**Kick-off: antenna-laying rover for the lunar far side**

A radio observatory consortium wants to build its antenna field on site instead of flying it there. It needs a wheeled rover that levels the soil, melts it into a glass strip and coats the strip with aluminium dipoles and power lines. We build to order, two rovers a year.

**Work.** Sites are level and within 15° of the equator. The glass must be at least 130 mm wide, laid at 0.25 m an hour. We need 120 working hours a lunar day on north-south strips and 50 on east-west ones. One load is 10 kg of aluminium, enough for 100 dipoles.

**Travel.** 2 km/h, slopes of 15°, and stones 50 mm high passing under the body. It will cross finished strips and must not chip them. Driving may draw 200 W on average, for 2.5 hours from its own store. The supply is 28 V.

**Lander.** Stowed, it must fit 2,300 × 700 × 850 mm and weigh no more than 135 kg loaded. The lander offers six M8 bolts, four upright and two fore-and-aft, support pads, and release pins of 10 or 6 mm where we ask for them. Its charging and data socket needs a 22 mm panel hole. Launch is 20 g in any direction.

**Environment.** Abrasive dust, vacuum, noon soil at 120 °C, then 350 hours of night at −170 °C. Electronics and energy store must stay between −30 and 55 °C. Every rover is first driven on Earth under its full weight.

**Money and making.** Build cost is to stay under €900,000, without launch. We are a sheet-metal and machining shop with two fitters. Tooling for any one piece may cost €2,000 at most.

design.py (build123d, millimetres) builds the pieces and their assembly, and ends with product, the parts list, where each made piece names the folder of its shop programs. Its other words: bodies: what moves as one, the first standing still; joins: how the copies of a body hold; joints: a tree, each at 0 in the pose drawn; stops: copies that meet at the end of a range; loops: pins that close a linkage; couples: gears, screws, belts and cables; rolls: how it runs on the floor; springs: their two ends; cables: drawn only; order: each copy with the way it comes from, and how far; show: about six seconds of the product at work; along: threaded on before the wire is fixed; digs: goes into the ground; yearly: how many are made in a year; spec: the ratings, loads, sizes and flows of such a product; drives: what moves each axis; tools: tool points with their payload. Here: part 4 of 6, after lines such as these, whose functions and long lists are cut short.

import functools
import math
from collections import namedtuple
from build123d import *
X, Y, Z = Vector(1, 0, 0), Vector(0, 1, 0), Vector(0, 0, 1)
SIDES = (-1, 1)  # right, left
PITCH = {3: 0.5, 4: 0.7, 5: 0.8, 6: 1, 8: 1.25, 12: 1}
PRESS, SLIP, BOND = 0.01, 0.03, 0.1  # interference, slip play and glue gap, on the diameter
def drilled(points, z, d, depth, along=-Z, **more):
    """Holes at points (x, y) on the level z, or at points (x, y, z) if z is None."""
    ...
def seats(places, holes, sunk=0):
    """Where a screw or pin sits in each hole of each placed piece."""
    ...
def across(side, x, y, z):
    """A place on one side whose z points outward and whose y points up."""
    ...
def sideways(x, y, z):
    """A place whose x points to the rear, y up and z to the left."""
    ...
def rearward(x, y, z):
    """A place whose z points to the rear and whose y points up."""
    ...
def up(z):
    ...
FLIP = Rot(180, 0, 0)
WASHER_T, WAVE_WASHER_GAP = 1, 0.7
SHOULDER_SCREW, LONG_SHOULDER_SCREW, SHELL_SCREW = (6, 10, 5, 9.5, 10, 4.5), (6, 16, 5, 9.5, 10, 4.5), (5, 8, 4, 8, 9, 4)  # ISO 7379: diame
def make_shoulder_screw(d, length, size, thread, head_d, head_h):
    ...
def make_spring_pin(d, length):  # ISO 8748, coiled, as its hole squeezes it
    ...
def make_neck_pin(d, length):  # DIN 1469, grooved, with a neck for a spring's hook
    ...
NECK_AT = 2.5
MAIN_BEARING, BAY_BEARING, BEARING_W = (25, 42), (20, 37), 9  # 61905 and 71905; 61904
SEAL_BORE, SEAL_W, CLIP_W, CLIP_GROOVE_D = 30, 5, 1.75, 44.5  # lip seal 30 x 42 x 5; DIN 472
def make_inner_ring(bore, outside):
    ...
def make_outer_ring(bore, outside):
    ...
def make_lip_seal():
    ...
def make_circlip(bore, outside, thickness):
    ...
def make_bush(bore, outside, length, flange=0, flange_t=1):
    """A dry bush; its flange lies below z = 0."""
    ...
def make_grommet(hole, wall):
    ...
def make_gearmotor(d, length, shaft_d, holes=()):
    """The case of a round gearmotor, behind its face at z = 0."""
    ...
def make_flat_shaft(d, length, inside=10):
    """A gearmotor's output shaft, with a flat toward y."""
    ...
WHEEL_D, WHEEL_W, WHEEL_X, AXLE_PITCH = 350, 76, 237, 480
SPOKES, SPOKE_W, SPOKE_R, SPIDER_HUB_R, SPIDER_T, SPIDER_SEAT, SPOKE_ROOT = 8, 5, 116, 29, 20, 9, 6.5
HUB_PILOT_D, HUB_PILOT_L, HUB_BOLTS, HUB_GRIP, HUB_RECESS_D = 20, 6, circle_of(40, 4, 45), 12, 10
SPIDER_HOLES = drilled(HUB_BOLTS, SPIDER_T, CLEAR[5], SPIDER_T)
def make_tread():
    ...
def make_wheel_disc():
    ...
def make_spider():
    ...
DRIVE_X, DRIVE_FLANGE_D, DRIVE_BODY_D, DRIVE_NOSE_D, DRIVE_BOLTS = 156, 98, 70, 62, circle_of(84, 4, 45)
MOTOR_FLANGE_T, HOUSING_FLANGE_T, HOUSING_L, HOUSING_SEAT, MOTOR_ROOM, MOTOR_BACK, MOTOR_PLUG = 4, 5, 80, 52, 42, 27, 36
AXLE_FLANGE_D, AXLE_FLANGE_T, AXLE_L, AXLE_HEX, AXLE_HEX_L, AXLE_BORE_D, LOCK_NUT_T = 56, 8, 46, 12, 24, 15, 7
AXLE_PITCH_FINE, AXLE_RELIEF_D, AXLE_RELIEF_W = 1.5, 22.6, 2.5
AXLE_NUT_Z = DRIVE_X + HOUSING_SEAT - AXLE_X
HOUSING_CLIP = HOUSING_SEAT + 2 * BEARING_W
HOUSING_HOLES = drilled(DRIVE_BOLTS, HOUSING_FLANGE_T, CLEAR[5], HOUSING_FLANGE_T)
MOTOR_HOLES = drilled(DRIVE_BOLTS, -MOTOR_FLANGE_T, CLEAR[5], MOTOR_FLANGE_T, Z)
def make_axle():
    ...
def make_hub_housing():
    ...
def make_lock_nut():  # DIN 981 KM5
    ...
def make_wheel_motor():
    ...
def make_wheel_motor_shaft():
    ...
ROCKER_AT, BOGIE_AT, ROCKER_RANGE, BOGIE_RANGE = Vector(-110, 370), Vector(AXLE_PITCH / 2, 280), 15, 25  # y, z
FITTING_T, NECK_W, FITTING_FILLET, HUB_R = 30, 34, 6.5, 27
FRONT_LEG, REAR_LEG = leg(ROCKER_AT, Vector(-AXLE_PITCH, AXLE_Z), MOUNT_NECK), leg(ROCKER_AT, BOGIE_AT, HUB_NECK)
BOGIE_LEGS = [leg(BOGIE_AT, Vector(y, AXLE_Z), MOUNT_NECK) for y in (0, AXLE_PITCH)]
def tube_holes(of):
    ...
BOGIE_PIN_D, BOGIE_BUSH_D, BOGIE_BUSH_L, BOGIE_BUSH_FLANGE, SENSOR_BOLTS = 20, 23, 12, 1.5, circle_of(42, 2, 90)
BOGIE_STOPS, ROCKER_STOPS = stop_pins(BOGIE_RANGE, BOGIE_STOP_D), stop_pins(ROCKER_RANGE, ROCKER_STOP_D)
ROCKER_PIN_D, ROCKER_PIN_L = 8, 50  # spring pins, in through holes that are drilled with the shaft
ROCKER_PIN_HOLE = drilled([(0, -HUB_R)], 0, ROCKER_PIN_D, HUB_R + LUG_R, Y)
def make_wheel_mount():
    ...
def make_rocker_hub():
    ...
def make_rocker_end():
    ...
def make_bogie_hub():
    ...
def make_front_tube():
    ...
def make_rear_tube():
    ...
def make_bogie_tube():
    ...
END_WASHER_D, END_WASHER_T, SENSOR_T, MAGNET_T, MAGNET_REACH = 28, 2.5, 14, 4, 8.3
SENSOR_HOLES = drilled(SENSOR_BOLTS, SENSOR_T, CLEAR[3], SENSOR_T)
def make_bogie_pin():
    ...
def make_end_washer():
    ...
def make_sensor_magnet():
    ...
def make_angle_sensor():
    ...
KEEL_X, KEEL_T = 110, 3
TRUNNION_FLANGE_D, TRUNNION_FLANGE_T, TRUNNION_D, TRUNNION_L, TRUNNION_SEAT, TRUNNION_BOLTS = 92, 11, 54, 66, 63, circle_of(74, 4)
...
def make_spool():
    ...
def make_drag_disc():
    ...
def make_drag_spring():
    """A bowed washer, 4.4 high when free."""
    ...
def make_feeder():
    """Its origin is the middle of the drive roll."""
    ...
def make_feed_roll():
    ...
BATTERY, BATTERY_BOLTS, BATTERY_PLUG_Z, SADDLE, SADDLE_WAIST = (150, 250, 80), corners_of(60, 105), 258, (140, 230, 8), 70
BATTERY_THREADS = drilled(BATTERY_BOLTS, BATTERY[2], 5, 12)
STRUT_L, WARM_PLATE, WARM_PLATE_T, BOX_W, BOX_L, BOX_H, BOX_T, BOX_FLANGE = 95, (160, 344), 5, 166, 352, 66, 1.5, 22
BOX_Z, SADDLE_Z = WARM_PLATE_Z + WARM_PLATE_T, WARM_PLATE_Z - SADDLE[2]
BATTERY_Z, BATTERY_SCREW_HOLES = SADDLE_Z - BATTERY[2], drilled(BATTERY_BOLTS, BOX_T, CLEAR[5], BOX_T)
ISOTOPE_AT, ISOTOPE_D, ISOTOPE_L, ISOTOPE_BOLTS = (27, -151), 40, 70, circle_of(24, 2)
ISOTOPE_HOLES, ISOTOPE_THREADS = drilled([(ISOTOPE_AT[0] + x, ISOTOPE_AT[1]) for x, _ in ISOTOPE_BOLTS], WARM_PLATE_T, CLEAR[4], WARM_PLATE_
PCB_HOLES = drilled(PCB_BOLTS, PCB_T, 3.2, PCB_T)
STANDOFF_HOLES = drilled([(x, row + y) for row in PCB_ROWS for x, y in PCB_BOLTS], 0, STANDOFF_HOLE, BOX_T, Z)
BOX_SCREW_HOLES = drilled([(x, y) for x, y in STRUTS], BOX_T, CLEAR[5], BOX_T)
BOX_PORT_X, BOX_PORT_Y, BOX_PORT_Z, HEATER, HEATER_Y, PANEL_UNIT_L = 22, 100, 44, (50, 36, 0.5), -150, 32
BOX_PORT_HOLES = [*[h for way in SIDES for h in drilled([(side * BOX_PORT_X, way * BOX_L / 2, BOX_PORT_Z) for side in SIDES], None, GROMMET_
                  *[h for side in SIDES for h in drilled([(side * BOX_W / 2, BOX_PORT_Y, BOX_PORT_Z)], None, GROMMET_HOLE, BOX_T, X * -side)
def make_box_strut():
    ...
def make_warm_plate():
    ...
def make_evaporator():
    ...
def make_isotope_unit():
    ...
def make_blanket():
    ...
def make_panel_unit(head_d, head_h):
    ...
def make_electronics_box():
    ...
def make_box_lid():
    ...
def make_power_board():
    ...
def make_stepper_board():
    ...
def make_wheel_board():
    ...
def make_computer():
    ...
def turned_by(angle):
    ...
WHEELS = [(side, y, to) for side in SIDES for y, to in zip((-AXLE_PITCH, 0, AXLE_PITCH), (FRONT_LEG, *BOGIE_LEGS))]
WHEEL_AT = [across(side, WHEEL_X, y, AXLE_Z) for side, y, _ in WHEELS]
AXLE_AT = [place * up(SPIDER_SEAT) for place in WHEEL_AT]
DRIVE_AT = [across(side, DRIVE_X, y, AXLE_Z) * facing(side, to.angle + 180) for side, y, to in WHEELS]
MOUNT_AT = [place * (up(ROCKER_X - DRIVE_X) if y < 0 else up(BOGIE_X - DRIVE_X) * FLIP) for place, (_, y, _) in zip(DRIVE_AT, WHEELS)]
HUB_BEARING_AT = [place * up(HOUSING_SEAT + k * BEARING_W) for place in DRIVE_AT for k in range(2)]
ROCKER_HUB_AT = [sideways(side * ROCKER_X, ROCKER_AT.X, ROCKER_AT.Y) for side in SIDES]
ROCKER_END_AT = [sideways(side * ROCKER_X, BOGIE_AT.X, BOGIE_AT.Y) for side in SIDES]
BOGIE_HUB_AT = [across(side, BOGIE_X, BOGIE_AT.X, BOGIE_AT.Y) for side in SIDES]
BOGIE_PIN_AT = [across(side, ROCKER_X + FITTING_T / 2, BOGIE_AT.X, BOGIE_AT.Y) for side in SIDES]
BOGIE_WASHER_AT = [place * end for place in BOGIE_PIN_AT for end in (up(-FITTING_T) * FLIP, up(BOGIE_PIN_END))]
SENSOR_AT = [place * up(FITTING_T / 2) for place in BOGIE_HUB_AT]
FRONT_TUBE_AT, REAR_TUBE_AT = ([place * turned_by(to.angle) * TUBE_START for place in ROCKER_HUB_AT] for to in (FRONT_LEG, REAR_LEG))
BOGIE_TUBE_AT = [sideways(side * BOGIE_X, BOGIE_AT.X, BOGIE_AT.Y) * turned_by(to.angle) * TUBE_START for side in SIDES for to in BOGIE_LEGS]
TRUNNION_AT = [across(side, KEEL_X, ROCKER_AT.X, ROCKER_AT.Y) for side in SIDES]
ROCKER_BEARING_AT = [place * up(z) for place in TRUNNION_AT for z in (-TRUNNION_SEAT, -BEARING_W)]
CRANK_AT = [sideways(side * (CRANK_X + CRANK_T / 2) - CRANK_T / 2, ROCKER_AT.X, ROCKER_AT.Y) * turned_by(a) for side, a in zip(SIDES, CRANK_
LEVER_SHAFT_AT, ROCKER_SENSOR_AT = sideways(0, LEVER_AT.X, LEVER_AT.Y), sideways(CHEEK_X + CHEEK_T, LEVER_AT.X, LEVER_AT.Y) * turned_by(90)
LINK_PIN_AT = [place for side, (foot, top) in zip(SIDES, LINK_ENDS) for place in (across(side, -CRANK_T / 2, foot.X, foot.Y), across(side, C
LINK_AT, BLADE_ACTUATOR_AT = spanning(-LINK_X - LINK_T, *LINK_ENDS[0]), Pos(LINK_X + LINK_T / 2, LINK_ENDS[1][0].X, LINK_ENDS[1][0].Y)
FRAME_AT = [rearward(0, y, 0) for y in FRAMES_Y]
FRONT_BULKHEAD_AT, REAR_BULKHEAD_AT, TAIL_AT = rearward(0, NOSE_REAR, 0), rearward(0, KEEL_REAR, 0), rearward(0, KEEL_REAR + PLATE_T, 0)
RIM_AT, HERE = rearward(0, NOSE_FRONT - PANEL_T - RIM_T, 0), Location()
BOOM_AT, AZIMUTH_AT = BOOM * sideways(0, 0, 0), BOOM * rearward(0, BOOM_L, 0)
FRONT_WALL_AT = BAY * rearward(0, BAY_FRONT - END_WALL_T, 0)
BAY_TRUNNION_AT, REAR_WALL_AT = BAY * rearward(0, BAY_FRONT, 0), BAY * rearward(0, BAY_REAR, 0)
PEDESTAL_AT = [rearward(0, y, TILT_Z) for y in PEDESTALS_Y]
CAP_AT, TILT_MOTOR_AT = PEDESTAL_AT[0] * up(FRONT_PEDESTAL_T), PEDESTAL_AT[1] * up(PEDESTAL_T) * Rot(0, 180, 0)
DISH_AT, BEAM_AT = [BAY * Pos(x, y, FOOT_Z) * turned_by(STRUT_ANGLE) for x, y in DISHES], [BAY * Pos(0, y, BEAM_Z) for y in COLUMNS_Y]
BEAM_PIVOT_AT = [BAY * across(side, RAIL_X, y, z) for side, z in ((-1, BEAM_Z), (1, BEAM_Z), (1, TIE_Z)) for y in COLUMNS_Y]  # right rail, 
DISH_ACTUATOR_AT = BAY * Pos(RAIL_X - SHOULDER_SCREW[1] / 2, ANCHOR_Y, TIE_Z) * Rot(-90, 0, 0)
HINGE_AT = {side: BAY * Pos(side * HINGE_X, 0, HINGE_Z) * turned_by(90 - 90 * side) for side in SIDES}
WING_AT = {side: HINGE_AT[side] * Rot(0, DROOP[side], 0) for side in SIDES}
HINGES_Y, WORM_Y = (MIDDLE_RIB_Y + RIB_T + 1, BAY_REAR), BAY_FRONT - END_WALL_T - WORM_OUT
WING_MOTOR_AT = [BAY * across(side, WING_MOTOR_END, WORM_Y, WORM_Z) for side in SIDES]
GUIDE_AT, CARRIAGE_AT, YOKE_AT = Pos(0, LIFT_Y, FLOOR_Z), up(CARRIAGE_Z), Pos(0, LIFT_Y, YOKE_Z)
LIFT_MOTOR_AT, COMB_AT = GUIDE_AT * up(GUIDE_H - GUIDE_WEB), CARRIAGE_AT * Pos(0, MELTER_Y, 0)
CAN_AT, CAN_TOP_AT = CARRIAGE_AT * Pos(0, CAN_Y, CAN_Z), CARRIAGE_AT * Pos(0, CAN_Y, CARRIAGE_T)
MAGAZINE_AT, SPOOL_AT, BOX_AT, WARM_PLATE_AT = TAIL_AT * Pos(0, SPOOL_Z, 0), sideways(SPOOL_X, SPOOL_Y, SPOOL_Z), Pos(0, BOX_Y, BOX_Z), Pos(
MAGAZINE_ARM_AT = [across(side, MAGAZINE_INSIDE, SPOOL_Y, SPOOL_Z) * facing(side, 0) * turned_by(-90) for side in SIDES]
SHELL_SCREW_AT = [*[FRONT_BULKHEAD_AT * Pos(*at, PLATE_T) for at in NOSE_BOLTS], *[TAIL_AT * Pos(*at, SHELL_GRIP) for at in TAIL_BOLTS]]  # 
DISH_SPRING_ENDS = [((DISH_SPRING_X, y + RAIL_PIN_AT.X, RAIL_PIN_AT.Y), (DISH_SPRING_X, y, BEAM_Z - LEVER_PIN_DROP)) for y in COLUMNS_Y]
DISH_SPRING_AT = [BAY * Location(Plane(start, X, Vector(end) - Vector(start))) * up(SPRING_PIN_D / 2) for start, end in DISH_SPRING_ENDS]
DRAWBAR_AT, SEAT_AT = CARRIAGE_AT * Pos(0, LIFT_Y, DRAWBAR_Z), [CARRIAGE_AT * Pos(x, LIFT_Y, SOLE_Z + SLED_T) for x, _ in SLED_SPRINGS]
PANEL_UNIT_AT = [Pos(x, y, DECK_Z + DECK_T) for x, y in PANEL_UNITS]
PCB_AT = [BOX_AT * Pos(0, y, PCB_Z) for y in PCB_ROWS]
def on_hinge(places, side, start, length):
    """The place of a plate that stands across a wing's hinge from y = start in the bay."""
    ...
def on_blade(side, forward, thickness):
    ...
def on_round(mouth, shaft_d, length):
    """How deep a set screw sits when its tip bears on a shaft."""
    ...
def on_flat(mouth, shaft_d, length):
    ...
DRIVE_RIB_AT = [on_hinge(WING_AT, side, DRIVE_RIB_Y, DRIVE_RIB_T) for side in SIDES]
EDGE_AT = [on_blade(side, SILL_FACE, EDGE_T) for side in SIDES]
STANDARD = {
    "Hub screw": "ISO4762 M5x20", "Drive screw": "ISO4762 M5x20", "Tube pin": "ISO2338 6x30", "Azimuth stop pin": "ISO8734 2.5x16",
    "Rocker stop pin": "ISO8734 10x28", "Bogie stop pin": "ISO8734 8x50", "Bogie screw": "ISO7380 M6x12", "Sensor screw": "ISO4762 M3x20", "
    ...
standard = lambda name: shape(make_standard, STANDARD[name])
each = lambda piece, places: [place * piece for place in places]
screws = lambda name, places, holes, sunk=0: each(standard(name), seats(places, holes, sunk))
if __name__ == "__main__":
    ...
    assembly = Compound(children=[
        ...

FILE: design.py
        *each(make_grommet(GROMMET_HOLE, BOX_T), seats(BOX_AT, BOX_PORT_HOLES, BOX_T) + seats(BAY, COVER_PORT_HOLES, COVER_T)),  # Thin grommet
        HERE * make_right_nose(),  # Right nose-1
        HERE * make_left_nose(),  # Left nose-1
        RIM_AT * make_nose_rim(),  # Nose rim-1
        RIM_AT * up(RIM_T) * make_nose_panel(),  # Nose panel-1
        *screws("Nose insert", HERE, RIM_INSERTS),  # Nose insert
        *screws("Nose insert", HERE, NOSE_INSERTS, SHELL_GRIP - PLATE_T),  # Nose insert
        *screws("Rim screw", RIM_AT, RIM_HOLES, 0.1),  # Rim screw
        *each(standard("Shell washer"), SHELL_SCREW_AT),  # Shell washer
        *each(standard("Wave washer"), [place * up(WASHER_T) for place in SHELL_SCREW_AT]),  # Wave washer
        *each(make_shoulder_screw(*SHELL_SCREW), [place * up(WASHER_T + WAVE_WASHER_GAP) for place in SHELL_SCREW_AT[:len(NOSE_BOLTS)]]),  # Nose screw
        *each(make_camera_housing(), map(camera_place, SIDES)),  # Camera housing
        *each(make_camera(), map(camera_place, SIDES)),  # Camera
        TAIL_AT * make_right_tail(),  # Right tail-1
        TAIL_AT * make_left_tail(),  # Left tail-1
        *each(make_shoulder_screw(*SHELL_SCREW), [place * up(WASHER_T + WAVE_WASHER_GAP) for place in SHELL_SCREW_AT[len(NOSE_BOLTS):]]),  # Tail screw
        TAIL_AT * Pos(*STOP_BUTTON_AT, TAIL_L) * make_stop_button(),  # Stop button-1
        TAIL_AT * Pos(*STOP_BUTTON_AT, TAIL_L - TAIL_WALL - 6) * make_panel_nut(),  # Button nut-1
        up(SPINE_Z) * make_radiator_spine(),  # Radiator spine-1
        *each(make_spacer(0, RADIATOR_SPACER_L), [Pos(x, y, SPINE_Z + SPINE_H) for x, y in RADIATOR_BOLTS]),  # Radiator spacer
        up(RADIATOR_Z) * make_radiator(),  # Radiator-1
        up(RADIATOR_Z + RADIATOR_T) * make_radiator_film(),  # Radiator film-1
        *screws("Radiator screw", up(RADIATOR_Z), RADIATOR_HOLES),  # Radiator screw
        up(RADIATOR_Z - CONDENSER_T) * make_condenser(),  # Heat pipe condenser-1
        up(RADIATOR_Z - CONDENSER_T) * make_radiator_blanket(),  # Radiator blanket-1

        ELEVATION * make_gearmotor(ELEVATION_D, ELEVATION_L, BOOM_PIN_D, drilled(ELEVATION_BOLTS, 0, 3, 6)),  # Elevation motor-1
        ELEVATION * make_flat_shaft(BOOM_PIN_D, 30),  # Elevation shaft-1
        *screws("Elevation screw", ELEVATION, ELEVATION_HOLES),  # Elevation screw
        BOOM_AT * make_boom(),  # Boom-1
        BOOM_AT * up(6) * standard("Boom pin"),  # Boom pin-1
        BOOM_AT * up(SLOT_W / 2) * make_bush(BOOM_PIN_D, BOOM_BUSH_D, SLOT_WALL, 15),  # Boom bush-1
        AZIMUTH_AT * make_gearmotor(SMALL_MOTOR_D - SLIP, AZIMUTH_L, SMALL_SHAFT_D),  # Azimuth motor-1
        AZIMUTH_AT * make_flat_shaft(SMALL_SHAFT_D, 18),  # Azimuth shaft-1
        BOOM_AT * make_dish_bracket(),  # Dish bracket-1
        *each(standard("Azimuth stop pin"), [seat * FLIP for seat in seats(BOOM_AT, BOOM_STOP_HOLE + BRACKET_STOP_HOLE, AZIMUTH_PIN_SEAT - AZIMUTH_PIN_L)]),  # Azimuth stop pin
        *screws("Set screw", BOOM_AT, BOOM_GRIPS[:1], on_flat(BOOM_H / 2, BOOM_PIN_D, 5)),  # Set screw
        *screws("Set screw", BOOM_AT, BOOM_GRIPS[1:2], on_round(BOOM_H / 2, SMALL_MOTOR_D - SLIP, 5)),  # Set screw
        *screws("Set screw", BOOM_AT, BRACKET_GRIP, on_flat(BRACKET_W / 2, SMALL_SHAFT_D, 5)),  # Set screw
        BOOM * Pos(0, DISH_Y, DISH_Z) * make_antenna_dish(),  # Antenna dish-1
        BOOM * Pos(0, DISH_Y, DISH_Z + DISH_T) * make_feed(),  # Antenna feed-1

        HERE * make_right_board(),  # Right mould board-1
        HERE * make_left_board(),  # Left mould board-1
        *each(make_end_plate(), [sideways(side * (BLADE_X + END_PLATE_T / 2) - END_PLATE_T / 2, 0, 0) for side in SIDES]),  # End plate
        *each(make_push_arm(), [sideways(side * (ARM_X + PLATE_T / 2) - PLATE_T / 2, 0, 0) for side in SIDES]),  # Push arm
        rearward(0, NOSE_REAR - MOUNT_T, BLADE_BOLT_Z) * make_blade_mount(),  # Blade mount-1
        *each(make_sill(), [on_blade(side, SILL_FACE - SILL_T, SILL_T) for side in SIDES]),  # Sill
        up(WEB_TOP - WEB_T) * make_sill_web(),  # Sill web-1
        *each(make_cutting_edge(), EDGE_AT),  # Cutting edge
        *screws("Edge screw", EDGE_AT, EDGE_HOLES, 0.1),  # Edge screw
        *screws("Blade bolt", FRONT_BULKHEAD_AT, BLADE_SCREW_HOLES),  # Blade bolt

        *each(make_tread(), WHEEL_AT),  # Tread
        *each(make_wheel_disc(), [place * turn for place in WHEEL_AT for turn in (HERE, FLIP)]),  # Wheel disc
        *each(make_spider(), AXLE_AT),  # Spider
        *screws("Hub screw", AXLE_AT, SPIDER_HOLES, SPIDER_T - HUB_GRIP),  # Hub screw
        *each(make_axle(), AXLE_AT),  # Axle
        *each(make_lock_nut(), [place * up(AXLE_NUT_Z - LOCK_NUT_T) for place in AXLE_AT]),  # Lock nut
        *each(make_wheel_motor_shaft(), [place * up(DRIVE_X - WHEEL_X) for place in WHEEL_AT]),  # Wheel motor shaft
        *each(make_wheel_motor(), DRIVE_AT),  # Wheel motor
        *each(make_hub_housing(), DRIVE_AT),  # Hub housing
        *each(make_inner_ring(*MAIN_BEARING), HUB_BEARING_AT),  # Hub inner ring
        *each(make_outer_ring(*MAIN_BEARING), HUB_BEARING_AT),  # Hub outer ring
        *each(make_circlip(38, CLIP_GROOVE_D, CLIP_W), [place * up(HOUSING_CLIP) for place in DRIVE_AT] + TRUNNION_AT),  # Bore circlip
        *each(make_lip_seal(), [place * up(HOUSING_L - SEAL_W) for place in DRIVE_AT] + [place * up(TRUNNION_FLANGE_T - SEAL_W) for place in TRUNNION_AT]),  # Lip seal

        *[screw for place, (_, y, _) in zip(DRIVE_AT, WHEELS) for screw in screws("Drive screw", place, HOUSING_HOLES if y < 0 else MOTOR_HOLES)],  # Drive screw
        *each(make_wheel_mount(), MOUNT_AT),  # Wheel mount
        *each(make_rocker_hub(), ROCKER_HUB_AT),  # Rocker hub
        *each(make_rocker_end(), ROCKER_END_AT),  # Rocker end
        *each(make_bogie_hub(), BOGIE_HUB_AT),  # Bogie hub
        *each(make_front_tube(), FRONT_TUBE_AT),  # Front tube
        *each(make_rear_tube(), REAR_TUBE_AT),  # Rear tube
        *each(make_bogie_tube(), BOGIE_TUBE_AT),  # Bogie tube
        *each(standard("Tube pin"), [place * Pos(h.at.X, 0, -FITTING_T / 2) for places, to in ((FRONT_TUBE_AT, FRONT_LEG), (REAR_TUBE_AT, REAR_LEG), (BOGIE_TUBE_AT, BOGIE_LEGS[0]))
                                     for place in places for h in tube_holes(to)]),  # Tube pin
        *each(make_bogie_pin(), BOGIE_PIN_AT),  # Bogie pin
        *each(make_bush(BOGIE_PIN_D, BOGIE_BUSH_D, BOGIE_BUSH_L, 30, BOGIE_BUSH_FLANGE), [place * turn * up(-FITTING_T / 2) for place in BOGIE_HUB_AT for turn in (HERE, FLIP)]),  # Bogie bush
        *each(make_end_washer(), BOGIE_WASHER_AT),  # End washer
        *each(standard("Bogie screw"), [place * up(END_WASHER_T) for place in BOGIE_WASHER_AT]),  # Bogie screw
        *each(standard("Bogie stop pin"), [place * Pos(*p, 3 - FITTING_T) for place in BOGIE_PIN_AT for p in BOGIE_STOPS]),  # Bogie stop pin
        *each(make_angle_sensor(), [*SENSOR_AT, ROCKER_SENSOR_AT]),  # Angle sensor
        *each(make_sensor_magnet(), [*[place * up(END_WASHER_T) for place in BOGIE_WASHER_AT[1::2]], LEVER_SHAFT_AT * up(JOURNAL_TIP - MAGNET_T)]),  # Sensor magnet
        *screws("Sensor screw", [*SENSOR_AT, ROCKER_SENSOR_AT], SENSOR_HOLES),  # Sensor screw
        *each(make_rocker_housing(), TRUNNION_AT),  # Rocker housing
        *each(make_inner_ring(*MAIN_BEARING), ROCKER_BEARING_AT),  # Rocker inner ring
        *each(make_outer_ring(*MAIN_BEARING), ROCKER_BEARING_AT),  # Rocker outer ring
        *each(make_bearing_spacer(), [place * up(BEARING_W - TRUNNION_SEAT) for place in TRUNNION_AT]),  # Bearing spacer
        *each(make_rocker_shaft(), TRUNNION_AT),  # Rocker shaft
        *each(make_circlip(SHAFT_CLIP_D, 31, SHAFT_CLIP_T), [place * up(-TRUNNION_SEAT - SHAFT_CLIP_T) for place in TRUNNION_AT]),  # Rocker circlip
        *each(make_spring_pin(ROCKER_PIN_D, ROCKER_PIN_L), [seat * FLIP for seat in seats(ROCKER_HUB_AT, ROCKER_PIN_HOLE, 2)]),  # Rocker pin
        *each(standard("Rocker stop pin"), [place * Pos(*p, 0) for place in TRUNNION_AT for p in ROCKER_STOPS]),  # Rocker stop pin
        *screws("Trunnion screw", TRUNNION_AT, ROCKER_HOUSING_HOLES, 0.1),  # Trunnion screw
        *each(standard("Trunnion nut"), [place * Pos(*p, -KEEL_T) * FLIP for place in TRUNNION_AT for p in TRUNNION_BOLTS]),  # Trunnion nut
        *each(make_crank(), CRANK_AT),  # Crank
        *each(make_spring_pin(ROCKER_PIN_D, CRANK_PIN_L), [seat * FLIP for seat in seats(CRANK_AT, CRANK_PIN_HOLE)]),  # Crank pin
        LEVER_SHAFT_AT * make_lever_shaft(),  # Lever shaft-1
        LEVER_SHAFT_AT * up(-CRANK_T / 2) * make_balance_lever(),  # Balance lever-1
        *each(make_link_pin(), LINK_PIN_AT),  # Link pin
        *each(make_circlip(LINK_CLIP_D, 14, LINK_CLIP_T), [place * up(LINK_CLIP_Z) for place in LINK_PIN_AT]),  # Link circlip
        LINK_AT * make_link(),  # Link-1
        *each(make_bush(LINK_PIN_D, LINK_BUSH_D, LINK_T), seats(LINK_AT, LINK_HOLES, LINK_T)),  # Link bush
        BLADE_ACTUATOR_AT * make_blade_actuator(),  # Blade actuator-1
        BLADE_ACTUATOR_AT * up(BLADE_ACTUATOR_L) * FLIP * make_actuator_rod(LINK_PIN_D, LINK_EYE_R, LINK_T, BLADE_ROD_D, BLADE_ROD_L),  # Blade actuator rod-1
        *each(make_cheek(), [sideways(side * (CHEEK_X + CHEEK_T / 2), ROCKER_AT.X, ROCKER_AT.Y) for side in SIDES]),  # Cheek
        *each(make_bush(JOURNAL_D, CHEEK_BUSH_D, CHEEK_T, 20), [across(side, CHEEK_X, LEVER_AT.X, LEVER_AT.Y) for side in SIDES]),  # Lever bush
        *screws("Frame screw", FRAME_AT[1], FRAME_HOLES),  # Frame screw
        *screws("Frame screw", FRAME_AT[2], FRAME_HOLES[2:]),  # Frame screw

        BAY * make_tray(),  # Bay tray-1
        FRONT_WALL_AT * make_front_wall(),  # Front wall-1
        REAR_WALL_AT * make_rear_wall(),  # Rear wall-1
        *each(make_stop_bar(), [REAR_WALL_AT * Pos(-side * ROW_PITCH, STOP_BAR_Z, END_WALL_T) for side in SIDES]),  # Stop bar
        *screws("Stop bar screw", REAR_WALL_AT, STOP_BAR_HOLES),  # Stop bar screw
        *each(make_hinge_lug(), [on_hinge(HINGE_AT, side, HINGES_Y[0], RIB_T) for side in SIDES]),  # Hinge lug
        BAY * make_fibre_cover(),  # Fibre cover-1
        BAY * make_combiner(),  # Fibre combiner-1
        BAY * Pos(*SUN_SENSOR_AT, BAY_T) * make_block(*SUN_SENSOR),  # Sun sensor-1
        *each(make_concentrator(), DISH_AT),  # Concentrator
        *each(make_ferrule(), DISH_AT),  # Fibre ferrule
        *each(make_strut(), DISH_AT),  # Focus strut
        *each(make_secondary_mirror(), [place * up(HEAD_Z) for place in DISH_AT]),  # Secondary mirror
        *each(standard("Dish nut"), [place * up(-NECK_L - BEAM_H) * FLIP for place in DISH_AT]),  # Dish nut
        *each(make_dish_rail(), [BAY * sideways(side * (RAIL_X + RAIL_T / 2) - RAIL_T / 2, 0, 0) for side in SIDES]),  # Dish rail
        *each(make_dish_beam(), BEAM_AT),  # Dish beam
        *each(make_dish_lever(), [place * sideways(BEAM_X - RIB_T, 0, 0) for place in BEAM_AT]),  # Dish lever
        *each(make_neck_pin(SPRING_PIN_D, RAIL_PIN_L), [BAY * sideways(*end) * FLIP * up(NECK_AT - RAIL_PIN_L) for end, _ in DISH_SPRING_ENDS]),  # Rail pin
        *each(make_neck_pin(SPRING_PIN_D, LEVER_PIN_L), [BAY * sideways(*end) * FLIP * up(NECK_AT - LEVER_PIN_L) for _, end in DISH_SPRING_ENDS]),  # Lever pin
        *each(make_dish_spring(), DISH_SPRING_AT),  # Dish spring
        BAY * sideways(RAIL_X, 0, 0) * make_tie_bar(),  # Tie bar-1
        *each(make_bush(HINGE_PIN_D, HINGE_BUSH_D, RIB_T, 12), BEAM_PIVOT_AT),  # Beam bush
        *each(make_shoulder_screw(*SHOULDER_SCREW), [place * up(BEAM_X + SHOULDER_SCREW[1] - RAIL_X) for place in BEAM_PIVOT_AT]),  # Beam screw
        DISH_ACTUATOR_AT * make_dish_actuator(),  # Dish actuator-1
        DISH_ACTUATOR_AT * up(DISH_ACTUATOR_L) * FLIP * make_actuator_rod(HINGE_PIN_D, 6, DISH_EYE_W, DISH_ROD_D, 48),  # Dish actuator rod-1
        *each(make_shoulder_screw(*SHOULDER_SCREW), [BAY * sideways(RAIL_X - SHOULDER_SCREW[1], y, TIE_Z) * FLIP for y in (ANCHOR_Y, TIE_PIN_Y)]),  # Actuator screw
        BAY_TRUNNION_AT * make_bay_trunnion(),  # Bay trunnion-1
        *screws("Flange screw", BAY_TRUNNION_AT, BAY_TRUNNION_HOLES),  # Flange screw
        *screws("Flange screw", REAR_WALL_AT, REAR_FLANGE_HOLES),  # Flange screw
        BAY_TRUNNION_AT * up(BAY_COLLAR_END) * make_inner_ring(*BAY_BEARING),  # Bay inner ring-1
        BAY_TRUNNION_AT * up(BAY_COLLAR_END) * make_outer_ring(*BAY_BEARING),  # Bay outer ring-1
        BAY_TRUNNION_AT * up(BAY_CLIP_Z) * make_circlip(BAY_CLIP_D, 24, BAY_CLIP_T),  # Shaft circlip-1
        PEDESTAL_AT[0] * make_front_pedestal(),  # Front pedestal-1
        PEDESTAL_AT[1] * make_drive_pedestal(),  # Drive pedestal-1
        CAP_AT * make_bearing_cap(),  # Bearing cap-1
        *screws("Cap screw", CAP_AT, CAP_HOLES),  # Cap screw
        PEDESTAL_AT[0] * up(-FRONT_POST_L) * make_front_post(),  # Front post-1
        PEDESTAL_AT[1] * up(PEDESTAL_T) * make_rear_post(),  # Rear post-1
        *screws("Post screw", FRONT_BULKHEAD_AT, FRONT_POST_HOLES, 0.1),  # Post screw
        *screws("Post screw", REAR_BULKHEAD_AT, REAR_POST_HOLES, 0.1),  # Post screw
        *screws("Pedestal screw", PEDESTAL_AT[0], pedestal_holes(FRONT_PEDESTAL_T)),  # Pedestal screw
        *screws("Pedestal screw", TILT_MOTOR_AT, pedestal_holes(PEDESTAL_T)),  # Pedestal screw
        TILT_MOTOR_AT * make_tilt_motor(),  # Tilt motor-1
        REAR_WALL_AT * up(END_WALL_T + TILT_HUB_L) * FLIP * make_tilt_hub(),  # Tilt hub-1
        *screws("Set screw", BOOM_AT, BOOM_GRIPS[2:], on_round(BOOM_H / 2, BOOM_PIN_D, 5)),  # Set screw
        *screws("Tilt motor screw", TILT_MOTOR_AT, TILT_SCREW_HOLES),  # Tilt motor screw

        *each(make_wing_skin(), WING_AT.values()),  # Wing skin
        *each(make_drive_rib(), DRIVE_RIB_AT),  # Drive rib
        *screws("Rib set screw", DRIVE_RIB_AT, RIB_GRIP, on_round(DRIVE_EYE_R, DRIVE_HEX, 3)),  # Rib set screw
        *each(make_wing_rib(), [on_hinge(WING_AT, side, y, RIB_T) for side in SIDES for y in (MIDDLE_RIB_Y, REAR_RIB_Y)]),  # Wing rib
        *each(make_spar(), [on_hinge(WING_AT, side, y, SPAR_L) * Pos(SPAR_X, UNDER_SKIN - SPAR / 2) for side in SIDES for y in (DRIVE_RIB_Y + DRIVE_RIB_T, MIDDLE_RIB_Y + RIB_T)]),  # Wing spar
        *each(make_end_rib(), [on_hinge(WING_AT, side, WING_L / 2 - RIB_T, RIB_T) for side in SIDES]),  # End rib
        WING_AT[-1] * Pos(WING_W + LATCH_REACH - LATCH_L / 2, -LATCH_Y, LIP_Z - LATCH_T) * make_latch_tab(),  # Latch tab-1
        *each(make_cell_string(), [WING_AT[side] * Pos(x, y, SKIN_Z) for side in SIDES for x, y in STRINGS]),  # Solar cell string
        *each(make_bush(HINGE_PIN_D, HINGE_BUSH_D, RIB_T, 12), [BAY * rearward(side * HINGE_X, y, HINGE_Z) for side in SIDES for y in HINGES_Y]),  # Hinge bush
        *each(make_shoulder_screw(*SHOULDER_SCREW), [BAY * rearward(side * HINGE_X, MIDDLE_RIB_Y + RIB_T + SHOULDER_SCREW[1], HINGE_Z) for side in SIDES]),  # Middle hinge screw
        *each(make_shoulder_screw(*LONG_SHOULDER_SCREW), [BAY * rearward(side * HINGE_X, REAR_RIB_Y + RIB_T + LONG_SHOULDER_SCREW[1], HINGE_Z) for side in SIDES]),  # Rear hinge screw
        *each(make_hex_pin(), [on_hinge(WING_AT, side, WORM_Y - WORM_OUT, HEX_PIN_L) for side in SIDES]),  # Hexagon pin
        *each(make_worm_output(), [on_hinge(WING_AT, side, WORM_Y, 0) for side in SIDES]),  # Worm wheel hub
        *each(make_worm_box(), [on_hinge(HINGE_AT, side, WORM_Y, 0) for side in SIDES]),  # Worm box
        *each(make_flat_shaft(SMALL_SHAFT_D, WING_SHAFT_BORE, WORM_L), [place * up(WORM_BOX_END - WING_MOTOR_END) * Rot(0, 180, 0) for place in WING_MOTOR_AT]),  # Worm shaft
        *each(make_gearmotor(SMALL_MOTOR_D, WING_MOTOR_L, SMALL_SHAFT_D), WING_MOTOR_AT),  # Wing motor
        *each(make_flat_shaft(SMALL_SHAFT_D, WING_SHAFT_BORE), WING_MOTOR_AT),  # Wing motor shaft
        *each(make_wing_shaft(), [place * up(2) for place in WING_MOTOR_AT]),  # Wing drive shaft
        *screws("Shaft set screw", [place * up(2) for place in WING_MOTOR_AT], WING_SHAFT_GRIPS, on_flat(WING_SHAFT_D / 2, SMALL_SHAFT_D, 3)),  # Shaft set screw
        *each(make_motor_clamp(), [BAY * sideways(side * CLAMP_BOLTS[0][0], WORM_Y, WORM_Z) for side in SIDES]),  # Wing motor mount
        *screws("Wing drive screw", FRONT_WALL_AT, WING_DRIVE_HOLES),  # Wing drive screw

        GUIDE_AT * make_lift_guide(),  # Lift guide-1
        *each(make_bush(ROD_D, ROD_BUSH_D, ROD_BUSH_L), [GUIDE_AT * Pos(x, y, z) for x, y in RODS for z in (WIPER_T, GUIDE_H - ROD_BUSH_L)]),  # Rod bush
        *each(make_rod_wiper(), [GUIDE_AT * Pos(x, y, 0) for x, y in RODS]),  # Rod wiper
        LIFT_MOTOR_AT * make_lift_motor(),  # Lift motor-1
        LIFT_MOTOR_AT * make_lead_screw(),  # Lead screw-1
        YOKE_AT * make_lead_nut(),  # Lead nut-1
        *screws("Lift screw", GUIDE_AT, GUIDE_MOTOR_HOLES),  # Lift screw
        *screws("Belly screw", HERE, LIFT_SCREW_HOLES),  # Belly screw
        *screws("Strut screw", HERE, STRUT_SCREW_HOLES),  # Strut screw
        *screws("Strut screw", BOX_AT, BOX_SCREW_HOLES),  # Strut screw
        YOKE_AT * make_yoke(),  # Yoke-1
        *screws("Lead nut screw", YOKE_AT, YOKE_NUT_HOLES),  # Lead nut screw
        *screws("Yoke screw", YOKE_AT, YOKE_HOLES),  # Yoke screw
        *each(make_guide_rod(), [YOKE_AT * Pos(x, y, -ROD_L) for x, y in RODS]),  # Guide rod
        *each(make_stop_collar(), [YOKE_AT * Pos(x, y, -COLLAR_L) for x, y in RODS]),  # Stop collar
        DRAWBAR_AT * make_drawbar(),  # Drawbar-1
        *screws("Rod screw", DRAWBAR_AT, ROD_SCREW_HOLES),  # Rod screw
        *each(make_shoulder_screw(*SHOULDER_SCREW), seats(DRAWBAR_AT, ROLLER_THREADS, -SHOULDER_SCREW[1])),  # Roller screw
        *each(make_bush(HINGE_PIN_D, HINGE_BUSH_D, RIB_T, 12), [seat * FLIP for seat in seats(DRAWBAR_AT, ROLLER_THREADS, -RIB_T - 0.5)]),  # Roller bush
        *each(make_sled_spring(), SEAT_AT),  # Sled spring
        *each(make_spring_seat(), SEAT_AT),  # Spring seat
        CARRIAGE_AT * make_carriage(),  # Tool carriage-1
        *each(make_stow_post(), [CARRIAGE_AT * Pos(x, y, CARRIAGE_T) for x, y in STOW_POSTS]),  # Stow post
        *screws("Stow screw", CARRIAGE_AT, STOW_SCREW_HOLES),  # Stow screw
        COMB_AT * make_comb(),  # Fibre comb-1

        *screws("Comb screw", CARRIAGE_AT, COMB_SCREW_HOLES),  # Comb screw
        COMB_AT * up(CARRIAGE_T) * make_linear_bundle(),  # Linear fibre bundle-1
        *each(make_hood(), [COMB_AT * up(HOOD_Z) * turned_by(a) for a in (180, 0)]),  # Melter hood
        COMB_AT * up(HOOD_Z + LEDGE_H) * make_emitter(),  # Emitter plate-1
        CARRIAGE_AT * make_sled(),  # Sled-1
        *screws("Sled screw", CARRIAGE_AT, SLED_HOLES),  # Sled screw
        *each(make_shield(), [CARRIAGE_AT * Pos(0, y, SHIELD_Z + k * SHIELD_PITCH) for k in range(SHIELDS) for y in STACKS_Y]),  # Radiation shield
        *each(make_spacer(SHIELD_T, SHIELD_PITCH), [CARRIAGE_AT * Pos(x, y, SHIELD_Z + k * SHIELD_PITCH) for k in range(SHIELDS - 1) for y in STACKS_Y for x, _ in POSTS]),  # Short spacer
        *each(make_spacer(-LONG_SPACER_L, 0), [CARRIAGE_AT * Pos(x, y, 0) for y in STACKS_Y for x, _ in POSTS]),  # Long spacer
        *each(standard("Shield screw"), [CARRIAGE_AT * Pos(x, y, SHIELD_Z) * FLIP for y in STACKS_Y for x, _ in POSTS]),  # Shield screw
        *each(make_spacer(-HEAT_BREAK, 0), [CARRIAGE_AT * Pos(x, CAN_Y, 0) for x, _ in POSTS]),  # Can spacer
        CAN_AT * up(CAN_H) * make_can_lid(),  # Can lid-1
        *each(make_can_post(), [CAN_AT * Pos(x, y, 0) for x, y in POSTS]),  # Can post
        *screws("Can screw", CARRIAGE_AT, CAN_SCREW_HOLES),  # Can screw
        CAN_AT * make_can(),  # Evaporator can-1
        CAN_AT * up(JACKET_FLOOR_T) * make_crucible(),  # Crucible-1
        CAN_AT * up(JACKET_FLOOR_T) * make_jacket(),  # Crucible jacket-1
        CAN_AT * make_jacket_floor(),  # Jacket floor-1
        CAN_AT * up(-MASK_T) * make_mask(),  # Mask-1
        *screws("Mask screw", CAN_AT * up(-MASK_T), MASK_HOLES, 0.1),  # Mask screw
        CAN_TOP_AT * make_light_head(),  # Light head-1
        CAN_TOP_AT * Pos(*WELLS[1]) * make_thermocouple(),  # Thermocouple-1
        CAN_TOP_AT * Pos(*WELLS[0]) * make_wire_guide(),  # Wire guide bush-1
        Pos(*WIRE_AT, FEED_ROLL_AT.Z + FEEDER_OUTLET - OUTER_TUBE[2]) * make_outer_wire_tube(),  # Outer wire tube-1
        Pos(*HEIGHT_SENSOR_AT, FLOOR_Z) * make_probe(HEIGHT_SENSOR_L),  # Height sensor-1
        Pos(*HEIGHT_SENSOR_AT, BELLY_Z) * FLIP * standard("Sensor nut"),  # Sensor nut-1
        *each(make_magazine_arm(), MAGAZINE_ARM_AT),  # Magazine arm
        MAGAZINE_AT * make_magazine_plate(),  # Magazine plate-1
        *screws("Magazine screw", MAGAZINE_AT, MAGAZINE_PLATE_HOLES),  # Magazine screw
        MAGAZINE_AT * up(MAGAZINE_PLATE_T) * make_handle(),  # Magazine handle-1
        *screws("Handle screw", MAGAZINE_AT, HANDLE_HOLES),  # Handle screw
        sideways(0, SPOOL_Y, SPOOL_Z) * make_spool_axle(),  # Spool axle-1
        SPOOL_AT * make_spool(),  # Wire spool-1
        *each(make_drag_disc(), [SPOOL_AT * turn * up(SPOOL_W / 2) for turn in (FLIP, HERE)]),  # Drag disc
        SPOOL_AT * up(SPOOL_W / 2 + DRAG_T - 0.15) * make_drag_spring(),  # Drag spring-1
        *screws("Spool screw", MAGAZINE_ARM_AT, MAGAZINE_HOLE, 0.2),  # Spool screw
        Pos(FEED_ROLL_AT) * make_feeder(),  # Wire feeder-1
        sideways(*FEED_ROLL_AT) * make_feed_roll(),  # Feed roll-1

        WARM_PLATE_AT * make_warm_plate(),  # Warm plate-1
        Pos(0, BOX_Y, BATTERY_Z) * make_block(*BATTERY, BATTERY_THREADS),  # Battery-1
        Pos(0, BOX_Y, BATTERY_Z) * make_blanket(),  # Battery blanket-1
        *screws("Battery screw", BOX_AT, BATTERY_SCREW_HOLES),  # Battery screw
        WARM_PLATE_AT * Pos(*ISOTOPE_AT) * make_isotope_unit(),  # Isotope unit-1
        *screws("Isotope screw", WARM_PLATE_AT, ISOTOPE_HOLES, 0.1),  # Isotope screw
        PANEL_UNIT_AT[0] * make_panel_unit(20, 10),  # Key switch-1
        PANEL_UNIT_AT[1] * make_panel_unit(24, 18),  # Umbilical socket-1
        *each(make_panel_nut(), [place * up(-DECK_T) * FLIP for place in PANEL_UNIT_AT]),  # Panel nut
        *each(make_box_strut(), [WARM_PLATE_AT * Pos(x, y, -STRUT_L) for x, y in STRUTS]),  # Insulating strut
        BOX_AT * make_electronics_box(),  # Electronics box-1
        WARM_PLATE_AT * Pos(-BOX_PORT_X, HEATER_Y, 0) * FLIP * make_block(*HEATER),  # Box heater-1
        BOX_AT * up(BOX_H) * make_box_lid(),  # Box lid-1
        Pos(0, BOX_Y, SADDLE_Z) * make_evaporator(),  # Heat pipe evaporator-1
        *each(standard("Standoff"), [BOX_AT * Pos(h.at) for h in STANDOFF_HOLES]),  # Standoff
        PCB_AT[0] * make_power_board(),  # Power board-1
        PCB_AT[1] * make_computer(),  # Computer-1
        *each(make_wheel_board(), PCB_AT[2:4]),  # Wheel board
        PCB_AT[4] * make_stepper_board(),  # Stepper board-1
        *screws("Board screw", PCB_AT, PCB_HOLES),  # Board screw
    ])


# ---------------------------------------------------------------- the product

def named(name, *numbers):
    return [f"{name}-{n}" for n in numbers]


def run(name, first, last):
    return named(name, *range(first, last + 1))


def lot(k, **counts):
    """The k-th set (from 0) of so many copies of each piece."""
    return [copy for name, count in counts.items() for copy in run(name.replace("_", " "), k * count + 1, (k + 1) * count)]


def made(folder, material, finish, **more):
    return {"folder": folder, "material": material, "finish": finish, **more}


def bought(name, finish, grams, **more):
    return {"bought": name, "finish": finish, "grams": grams, **more}


def thread(male, d, pitch, start, end):
    return {"male": male, "d": d, "pitch": pitch, "from": tuple(start), "to": tuple(end)}


def female(holes):
    return [thread(False, h.tap or h.d, PITCH[h.tap or h.d], h.at, h.at + h.along * (h.thread or h.depth)) for h in holes]


SHEET, ALLOY, STRONG, STAINLESS, STEEL, TITANIUM = "aluminium 5052-H32", "aluminium 6061-T6", "aluminium 7075-T6", "stainless steel 304", "alloy steel 42CrMo4", "titanium grade 2"
LEG_TITANIUM = "titanium grade 5"
ACETAL = "acetal (POM)"  # of a UV-stabilised grade; it grows with heat as the nose's nylon does
WHITE, PALE, GREY, DARK, BLACK, GOLD = "#e4e4e2 paint", "#b4b4b2 paint", "#6a6a6a paint", "#2f3135 paint", "#121214 paint", "#e0a548 paint"
CASE, BARE, BRIGHT, RUBBER = "#26272a plastic", "aluminium", "stainless steel", "black rubber"
WHEEL_UNIT = "brushless DC motor 28 V 50 W, planetary gearbox 100:1, 9 N m at the output, with Hall sensors, encoder and power-off brake"
TILT_UNIT = "sealed stepper actuator 28 V 0.65 N m, strain wave gear size 17 120:1, 31 N m at the output, with output bearing, absolute encoder and power-off brake"
WING_UNIT = "stepper gearmotor 22 mm 28 V, planetary gearbox 50:1"
WORM_UNIT = "self-locking worm gearbox 30:1, hexagon bore 10, with absolute encoder"
ELEVATION_UNIT = "stepper gearmotor 28 mm 28 V, planetary gearbox 100:1, with absolute encoder and detent"
AZIMUTH_UNIT = "stepper gearmotor 22 mm 28 V, planetary gearbox 100:1, with absolute encoder and detent"
LIFT_UNIT = "NEMA 17 stepper 0.45 N m with encoder, self-locking Tr8x2 lead screw and nut"
FEED_UNIT = "wire feeder, NEMA 17 stepper 28 V with 5:1 gearbox and encoder, drive roll, sprung pinch roll and three-roll straightener"
BLADE_UNIT = "sealed linear actuator 28 V 20 W, 2 kN, self-locking screw, with end stops, absolute encoder and CAN driver"
DISH_UNIT = "sealed linear actuator 28 V 3 W, 100 N, self-locking screw with preloaded nut, with end stops, absolute encoder and CAN driver"
HEAT_PIPE_UNIT = "propylene loop heat pipe 40 W with flat evaporator, and a bypass valve that shuts off the condenser under 5 C"
KEY_UNIT, UMBILICAL_UNIT = "key switch 22 mm, key free in both positions", "sealed panel socket 22 mm with cap: 28 V charge and heat, and the data bus"
STOP_UNIT = "emergency stop button 22 mm, latching, two break contacts"
LOCKED = [name for name in STANDARD if name.endswith(("screw", "bolt", "Dish nut", "Sensor nut"))]  # on the carriage with a high-temperature grade


def shoulder_screw(sizes, grams):
    d, length, size, end = sizes[:4]
    return bought(f"shoulder screw ISO 7379 {d} x {length}, M{size}, with thread lock", BRIGHT, grams, material=STAINLESS, threads=[thread(True, size, PITCH[size], Z * -length, Z * -(length + end))])


def panel_unit(name, finish, grams):
    return bought(name, finish, grams, threads=[thread(True, 22, 1, Z * -1, Z * -16)])


def panel_nut(name):
    return bought(name, CASE, 3, threads=[thread(False, 22, 1, Z * 0, Z * 5)])


PIECES = {
    "Keel": made("keel", SHEET, PALE), "Frame": made("frame", ALLOY, PALE), "Front bulkhead": made("front_bulkhead", ALLOY, PALE), "Rear bulkhead": made("rear_bulkhead", ALLOY, PALE),
    "Magazine frame": made("magazine_frame", ALLOY, PALE), "Magazine track": made("magazine_track", ALLOY, PALE), "Gusset": made("gusset", ALLOY, PALE), "Bump stop": made("bump_stop", ALLOY, PALE),
    "Front deck": made("front_deck", SHEET, PALE), "Deck": made("deck", SHEET, PALE), "Rear deck": made("rear_deck", SHEET, PALE), "Hard point": made("hard_point", STAINLESS, BRIGHT),
    "Launch lug": made("launch_lug", ALLOY, PALE), "Radiator": made("radiator", SHEET, BARE), "Radiator spine": made("radiator_spine", ALLOY, PALE),
    "Right nose": made("right_nose", "PA12", PALE), "Left nose": made("left_nose", "PA12", PALE), "Nose rim": made("nose_rim", ACETAL, "#6a6a6a plastic"),
    "Nose panel": made("nose_panel", ACETAL, "#121214 plastic"),
    "Right tail": made("right_tail", "PA12", WHITE), "Left tail": made("left_tail", "PA12", WHITE), "Camera housing": made("camera_housing", ALLOY, WHITE),
    "Boom": made("boom", ALLOY, WHITE), "Dish bracket": made("dish_bracket", ALLOY, BARE, threads=female(BRACKET_THREAD)), "Antenna dish": made("antenna_dish", SHEET, GOLD),
    "Right mould board": made("right_mould_board", SHEET, GREY), "Left mould board": made("left_mould_board", SHEET, GREY), "End plate": made("end_plate", SHEET, WHITE),
    "Push arm": made("push_arm", ALLOY, GREY), "Blade mount": made("blade_mount", ALLOY, GREY), "Sill": made("sill", ALLOY, GREY), "Sill web": made("sill_web", ALLOY, GREY),
    "Cutting edge": made("cutting_edge", "stainless steel 420", "blackened steel"),
    "Tread": made("tread", SHEET, DARK), "Wheel disc": made("wheel_disc", SHEET, DARK), "Spider": made("spider", ALLOY, DARK), "Axle": made("axle", STAINLESS, BRIGHT),
    "Hub housing": made("hub_housing", TITANIUM, DARK), "Wheel mount": made("wheel_mount", STRONG, DARK), "Rocker hub": made("rocker_hub", STRONG, DARK),
    "Rocker end": made("rocker_end", STRONG, DARK), "Bogie hub": made("bogie_hub", STRONG, DARK), "Front tube": made("front_tube", LEG_TITANIUM, "titanium"),
    "Rear tube": made("rear_tube", LEG_TITANIUM, "titanium"), "Bogie tube": made("bogie_tube", LEG_TITANIUM, "titanium"), "Bogie pin": made("bogie_pin", STAINLESS, BRIGHT),
    "End washer": made("end_washer", STAINLESS, BRIGHT), "Rocker housing": made("rocker_housing", TITANIUM, "titanium"), "Bearing spacer": made("bearing_spacer", ALLOY, BARE),
    "Rocker shaft": made("rocker_shaft", STEEL, "blackened steel"), "Cheek": made("cheek", STRONG, BARE), "Crank": made("crank", STRONG, BARE),
    "Balance lever": made("balance_lever", STRONG, BARE), "Lever shaft": made("lever_shaft", STEEL, "blackened steel"), "Link": made("link", STRONG, BARE),
    "Link pin": made("link_pin", STEEL, "blackened steel"),
    "Bay tray": made("bay_tray", SHEET, WHITE), "Front wall": made("front_wall", ALLOY, PALE), "Rear wall": made("rear_wall", ALLOY, PALE), "Hinge lug": made("hinge_lug", ALLOY, WHITE),
    "Fibre cover": made("fibre_cover", SHEET, BARE), "Concentrator": made("concentrator", ALLOY, "gold", threads=[thread(True, STUB_D, 1, Z * (-NECK_L - 1.5), Z * STUB_END)]),
    "Focus strut": made("focus_strut", TITANIUM, BLACK),
    "Secondary mirror": made("secondary_mirror", ALLOY, BLACK),  # only its back is black: the face is polished and silvered
    "Bay trunnion": made("bay_trunnion", STAINLESS, BRIGHT), "Front pedestal": made("front_pedestal", STRONG, BARE),
    "Drive pedestal": made("drive_pedestal", ALLOY, BARE),
    "Bearing cap": made("bearing_cap", ALLOY, BARE), "Front post": made("front_post", ALLOY, BARE), "Rear post": made("rear_post", ALLOY, BARE),
    "Stop bar": made("stop_bar", ALLOY, BARE), "Dish rail": made("dish_rail", ALLOY, WHITE), "Dish beam": made("dish_beam", ALLOY, BARE), "Dish lever": made("dish_lever", ALLOY, BARE),
    "Tie bar": made("tie_bar", ALLOY, BARE), "Dish spring": made("dish_spring", STAINLESS, BRIGHT),
    "Wing skin": made("wing_skin", SHEET, PALE), "Drive rib": made("drive_rib", ALLOY, GREY), "Wing rib": made("wing_rib", ALLOY, GREY), "End rib": made("end_rib", ALLOY, GREY),
    "Wing spar": made("wing_spar", ALLOY, PALE),
    "Latch tab": made("latch_tab", SHEET, WHITE), "Hexagon pin": made("hexagon_pin", STAINLESS, BRIGHT), "Wing drive shaft": made("wing_drive_shaft", ALLOY, BARE),
    "Wing motor mount": made("wing_motor_mount", ALLOY, WHITE),
    "Lift guide": made("lift_guide", ALLOY, BARE), "Yoke": made("yoke", ALLOY, BARE), "Guide rod": made("guide_rod", "hardened shaft steel", "steel"), "Drawbar": made("drawbar", ALLOY, BARE),
    "Stow post": made("stow_post", ALLOY, BARE), "Sled spring": made("sled_spring", STAINLESS, BRIGHT), "Spring seat": made("spring_seat", STAINLESS, BRIGHT),
    "Stop collar": made("stop_collar", ALLOY, BARE), "Tool carriage": made("tool_carriage", TITANIUM, "titanium"), "Fibre comb": made("fibre_comb", STAINLESS, BRIGHT),
    "Sled": made("sled", STAINLESS, BRIGHT), "Evaporator can": made("evaporator_can", STAINLESS, BRIGHT), "Can lid": made("can_lid", STAINLESS, BRIGHT), "Can post": made("can_post", STAINLESS, BRIGHT),
    "Radiation shield": made("radiation_shield", STAINLESS, BRIGHT), "Mask": made("mask", STAINLESS, BRIGHT),
    "Outer wire tube": made("outer_wire_tube", STAINLESS, BRIGHT),
    "Magazine arm": made("magazine_arm", ALLOY, PALE), "Magazine plate": made("magazine_plate", SHEET, PALE), "Spool axle": made("spool_axle", STAINLESS, BRIGHT),
    "Drag disc": made("drag_disc", "phenolic laminate", "brown plastic"), "Insulating strut": made("insulating_strut", "phenolic laminate", "brown plastic"),
    "Warm plate": made("warm_plate", SHEET, BARE), "Electronics box": made("electronics_box", SHEET, BARE), "Box lid": made("box_lid", SHEET, BARE),
    "Power board": made("power_board", "FR4", "green plastic"), "Stepper board": made("stepper_board", "FR4", "green plastic"), "Wheel board": made("wheel_board", "FR4", "green plastic"),
    **{name: {"bought": f"{size} with thread lock" if name in LOCKED else size} for name, size in STANDARD.items()},
    **{name: bought(f"hardened dowel pin {STANDARD[name]}", "steel", grams, material="bearing steel 100Cr6") for name, grams in (("Rocker stop pin", 17), ("Bogie stop pin", 20), ("Azimuth stop pin", 0.6))},
    **{name: bought(f"coiled spring pin ISO 8748 {ROCKER_PIN_D} x {length}", "steel", grams, material="spring steel") for name, length, grams in (("Rocker pin", ROCKER_PIN_L, 15), ("Crank pin", CRANK_PIN_L, 13))},
    **{f"{name} screw": shoulder_screw(SHOULDER_SCREW, 6) for name in ("Beam", "Actuator", "Middle hinge", "Roller")}, "Rear hinge screw": shoulder_screw(LONG_SHOULDER_SCREW, 7),
    **{f"{name} screw": shoulder_screw(SHELL_SCREW, 4) for name in ("Nose", "Tail")},
    **{name: bought(f"grooved pin with neck DIN 1469 {SPRING_PIN_D} x {length}", BRIGHT, round(0.055 * length, 1), material=STAINLESS) for name, length in (("Lever pin", LEVER_PIN_L), ("Rail pin", RAIL_PIN_L))},
    "Wheel motor": bought(WHEEL_UNIT, CASE, 1250), "Wheel motor shaft": bought(WHEEL_UNIT, BRIGHT, 60),
    "Tilt motor": bought(TILT_UNIT, CASE, 1000), "Tilt hub": bought(TILT_UNIT, BRIGHT, 200, threads=female(TILT_HUB_THREADS)),
    "Blade actuator": bought(BLADE_UNIT, CASE, 400), "Blade actuator rod": bought(BLADE_UNIT, BRIGHT, 80), "Dish actuator": bought(DISH_UNIT, CASE, 80), "Dish actuator rod": bought(DISH_UNIT, BRIGHT, 12),
    "Wing motor": bought(WING_UNIT, CASE, 105), "Wing motor shaft": bought(WING_UNIT, BRIGHT, 5),
    "Worm box": bought(WORM_UNIT, GREY, 150, threads=female(WORM_THREADS)), "Worm shaft": bought(WORM_UNIT, BRIGHT, 8), "Worm wheel hub": bought(WORM_UNIT, BRIGHT, 30),
    "Elevation motor": bought(ELEVATION_UNIT, CASE, 190, threads=female(drilled(ELEVATION_BOLTS, 0, 3, 6))), "Elevation shaft": bought(ELEVATION_UNIT, BRIGHT, 15),
    "Azimuth motor": bought(AZIMUTH_UNIT, CASE, 115), "Azimuth shaft": bought(AZIMUTH_UNIT, BRIGHT, 6),
    "Lift motor": bought(LIFT_UNIT, CASE, 380, threads=female(NEMA_THREADS)), "Lead screw": bought(LIFT_UNIT, BRIGHT, 60), "Lead nut": bought(LIFT_UNIT, "brass", 45, threads=female(LEAD_NUT_THREADS)),
    "Wire feeder": bought(FEED_UNIT, CASE, 950, threads=female(FEEDER_THREADS)), "Feed roll": bought(FEED_UNIT, BRIGHT, 150),
    "Stop button": panel_unit(STOP_UNIT, "red plastic", 45), "Button nut": panel_nut(STOP_UNIT),
    "Key switch": panel_unit(KEY_UNIT, BRIGHT, 50), "Umbilical socket": panel_unit(UMBILICAL_UNIT, BRIGHT, 45), "Panel nut": panel_nut("ring nut M22 x 1"),
    **{f"{place} {which} ring": bought(name, BRIGHT, grams) for place, name in (("Hub", "angular contact ball bearing 71905, 25 x 42 x 9"), ("Rocker", "ball bearing 61905 C4, 25 x 42 x 9"),
                                                                                  ("Bay", "sealed ball bearing 61904-2RS, 20 x 37 x 9")) for which, grams in (("inner", 15), ("outer", 26))},
    "Lock nut": bought("lock nut DIN 981 KM5, M25 x 1.5, with thread lock", BRIGHT, 25, threads=[thread(False, 25, AXLE_PITCH_FINE, Z * 0, Z * LOCK_NUT_T)]),
    "Bore circlip": bought("circlip DIN 472 42 x 1.75", "blackened steel", 5, material="spring steel", flexible=True),
    **{f"{place} circlip": bought(f"circlip DIN 471 {size}", "blackened steel", grams, material="spring steel", flexible=True)
       for place, size, grams in (("Shaft", "20 x 1.2", 1.3), ("Rocker", "25 x 1.2", 1.9), ("Link", "10 x 1", 0.4))},
    "Drag spring": bought("bowed spring washer 21 x 36 x 0.4, 4.4 high", "blackened steel", 2, material="spring steel", flexible=True),
    "Rod wiper": bought("PTFE-faced FKM rod wiper 16 x 22 x 4", RUBBER, 1.3, material="rubber FKM"), "Bump pad": bought("silicone pad 30 x 30 x 6", RUBBER, 6, material="silicone"),
    "Lip seal": bought("FKM lip seal 30 x 42 x 5", RUBBER, 6, material="rubber FKM"),
    "Bogie bush": bought("flanged dry bush 20 x 23 x 12", "bronze", 13, material="phosphor bronze"), "Lever bush": bought("flanged dry bush 12 x 14 x 12", "bronze", 5, material="phosphor bronze"),
    **{f"{place} bush": bought("flanged dry bush 6 x 8 x 8", "bronze", 2, material="phosphor bronze") for place in ("Hinge", "Beam", "Roller")},
    "Link bush": bought("dry bush 10 x 12 x 12", "bronze", 3, material="phosphor bronze"), "Boom bush": bought("flanged dry bush 8 x 10 x 6", "bronze", 2, material="phosphor bronze"),
    "Rod bush": bought("dry bush 16 x 18 x 20", "bronze", 8, material="phosphor bronze"),
    **{f"{kind} grommet": bought(f"grommet for a 22 hole in {wall} sheet", RUBBER, 2, material="silicone") for kind, wall in (("Keel", KEEL_T), ("Deck", DECK_T), ("Thin", BOX_T))},
    **{f"{kind} grommet": bought(f"slit grommet for a {SMALL_PORT_D} hole in {wall} sheet", RUBBER, 1, material="silicone") for kind, wall in (("Tail", PLATE_T), ("Small", KEEL_T), ("Line", DECK_T))},
    "Sensor magnet": bought("samarium-cobalt ring magnet 20 x 12 x 4, magnetised across", "steel", 7),
    "Angle sensor": bought("magnetic angle encoder 5 V, end-of-shaft", CASE, 40), "Camera": bought("camera module 5 V with fisheye lens, 30 mm", "#101012 plastic", 60),
    "Sun sensor": bought("two-axis Sun sensor 5 V", CASE, 30),
    "Height sensor": bought("laser distance sensor M12, 24 V", BRIGHT, 30, threads=[thread(True, PROBE_D, 1, Z * 0, Z * -HEIGHT_SENSOR_L)]),
    "Thermocouple": bought("thermocouple type C in a 3 mm molybdenum sheath, M12 fitting, 2,000 C", BRIGHT, 22, material="tungsten", threads=[thread(True, PROBE_D, 1, Z * 0, Z * -CARRIAGE_T)]),
    "Antenna feed": bought("X-band backfire helix feed on a PTFE-insulated coaxial stem, M8 stud with SMA socket", "brass", 35, threads=[thread(True, 8, PITCH[8], Z * -FEED_STUD, Z * -DISH_T)]),
    "Magazine handle": bought("aluminium bow handle 10 mm, 120 centres, M5", BARE, 42, material=ALLOY, threads=female(HANDLE_THREADS)),
    "Solar cell string": bought("string of 8 triple-junction solar cells with cover glass, 19 V 7 W", "#0b0b10 plastic", 24, material="glass"),
    # Combiner, bundle and light head are built to order by a fibre optics firm
    "Fibre combiner": bought("28-way fused silica fibre combiner 28 V, NA 0.48, with coated faces, monitor photodiode, change-over mirror, and a spring-closed mirror shutter with exit window", CASE, 520, threads=female(COMBINER_THREADS)),
    "Linear fibre bundle": bought("round-to-line fused silica fibre bundle, NA 0.48, ending in 2 x 14 sapphire rods that taper from 2.5 to 1.5 mm", "#d8d8d0 plastic", 220, material="glass"),
    "Light head": bought("fibre bundle, NA 0.48, ending in a sapphire rod 8 mm, M12 fitting", BRIGHT, 45, material="glass", threads=[thread(True, PROBE_D, 1, Z * 0, Z * -CARRIAGE_T)]),
    "Emitter plate": bought("tungsten strip 6 x 2, blackened, cut to length", "blackened steel", 39, material="tungsten"),
    # Hood, crucible and jacket are made to drawing by a ceramics firm
    "Melter hood": bought("zirconia fibre board 20 thick, 1,650 C", "white plastic", 95, material="ceramic"),
    "Crucible": bought("black titanium diboride and boron nitride crucible with lid, light trap and nozzle, 1,700 C", "#2a2a2c plastic", 27, material="ceramic"),
    "Crucible jacket": bought("zirconia fibre board, 1,650 C", "white plastic", 70, material="ceramic"), "Jacket floor": bought("zirconia fibre board 6 thick, 1,650 C", "white plastic", 9, material="ceramic"),
    **{f"{name} spacer": bought(f"alumina spacer 8 x 4.3 x {length}", "white plastic", round(0.14 * length, 1), material="ceramic")
       for name, length in (("Can", HEAT_BREAK), ("Short", SHIELD_PITCH - SHIELD_T), ("Long", LONG_SPACER_L))},
    "Radiator spacer": bought(f"glass-fibre spacer 8 x 4.3 x {RADIATOR_SPACER_L}", "#c8c890 plastic", 1, material="phenolic laminate"),
    "Radiator film": bought("silvered quartz mirror tiles on a polyimide film with transfer adhesive, cut to shape", "chrome", 55),
    "Radiator blanket": bought("multi-layer insulation blanket, 10 layers, with a glass cloth cover, sewn to shape", "gold", 90, material="felt"),
    "Heat pipe evaporator": bought(HEAT_PIPE_UNIT, BARE, 420), "Heat pipe condenser": bought(HEAT_PIPE_UNIT, BARE, 200),
    "Fibre ferrule": bought("ferrule for the fused and coated end of a 2.5 mm fibre bundle of NA 0.48, with silvered 4 mm light cone", BRIGHT, 1.2),
    "Wire guide bush": bought("alumina wire guide bush 9 x 2.8 x 30, with funnel", "white plastic", 6, material="ceramic"),
    "Wire spool": bought("spool with 10 kg of aluminium wire 2.2 mm", BARE, 10400),
    "Battery": bought("lithium-ion battery pack 28 V 21 Ah in an aluminium case, with protection board, thermistor, solar charge tracker, and a latching main contactor with sleep input that the wings' voltage closes again", "#3a4a66 plastic", 4600, threads=female(BATTERY_THREADS)),
    "Box heater": bought("polyimide foil heater 28 V 15 W with thermostat and thermal fuse", "#b86a1c plastic", 7),
    "Isotope unit": bought("variable radioisotope heater unit 8.5 W, whose bimetal shutter turns the heat from its foot to the hull above 5 C", BRIGHT, 260, threads=female(ISOTOPE_THREADS)),
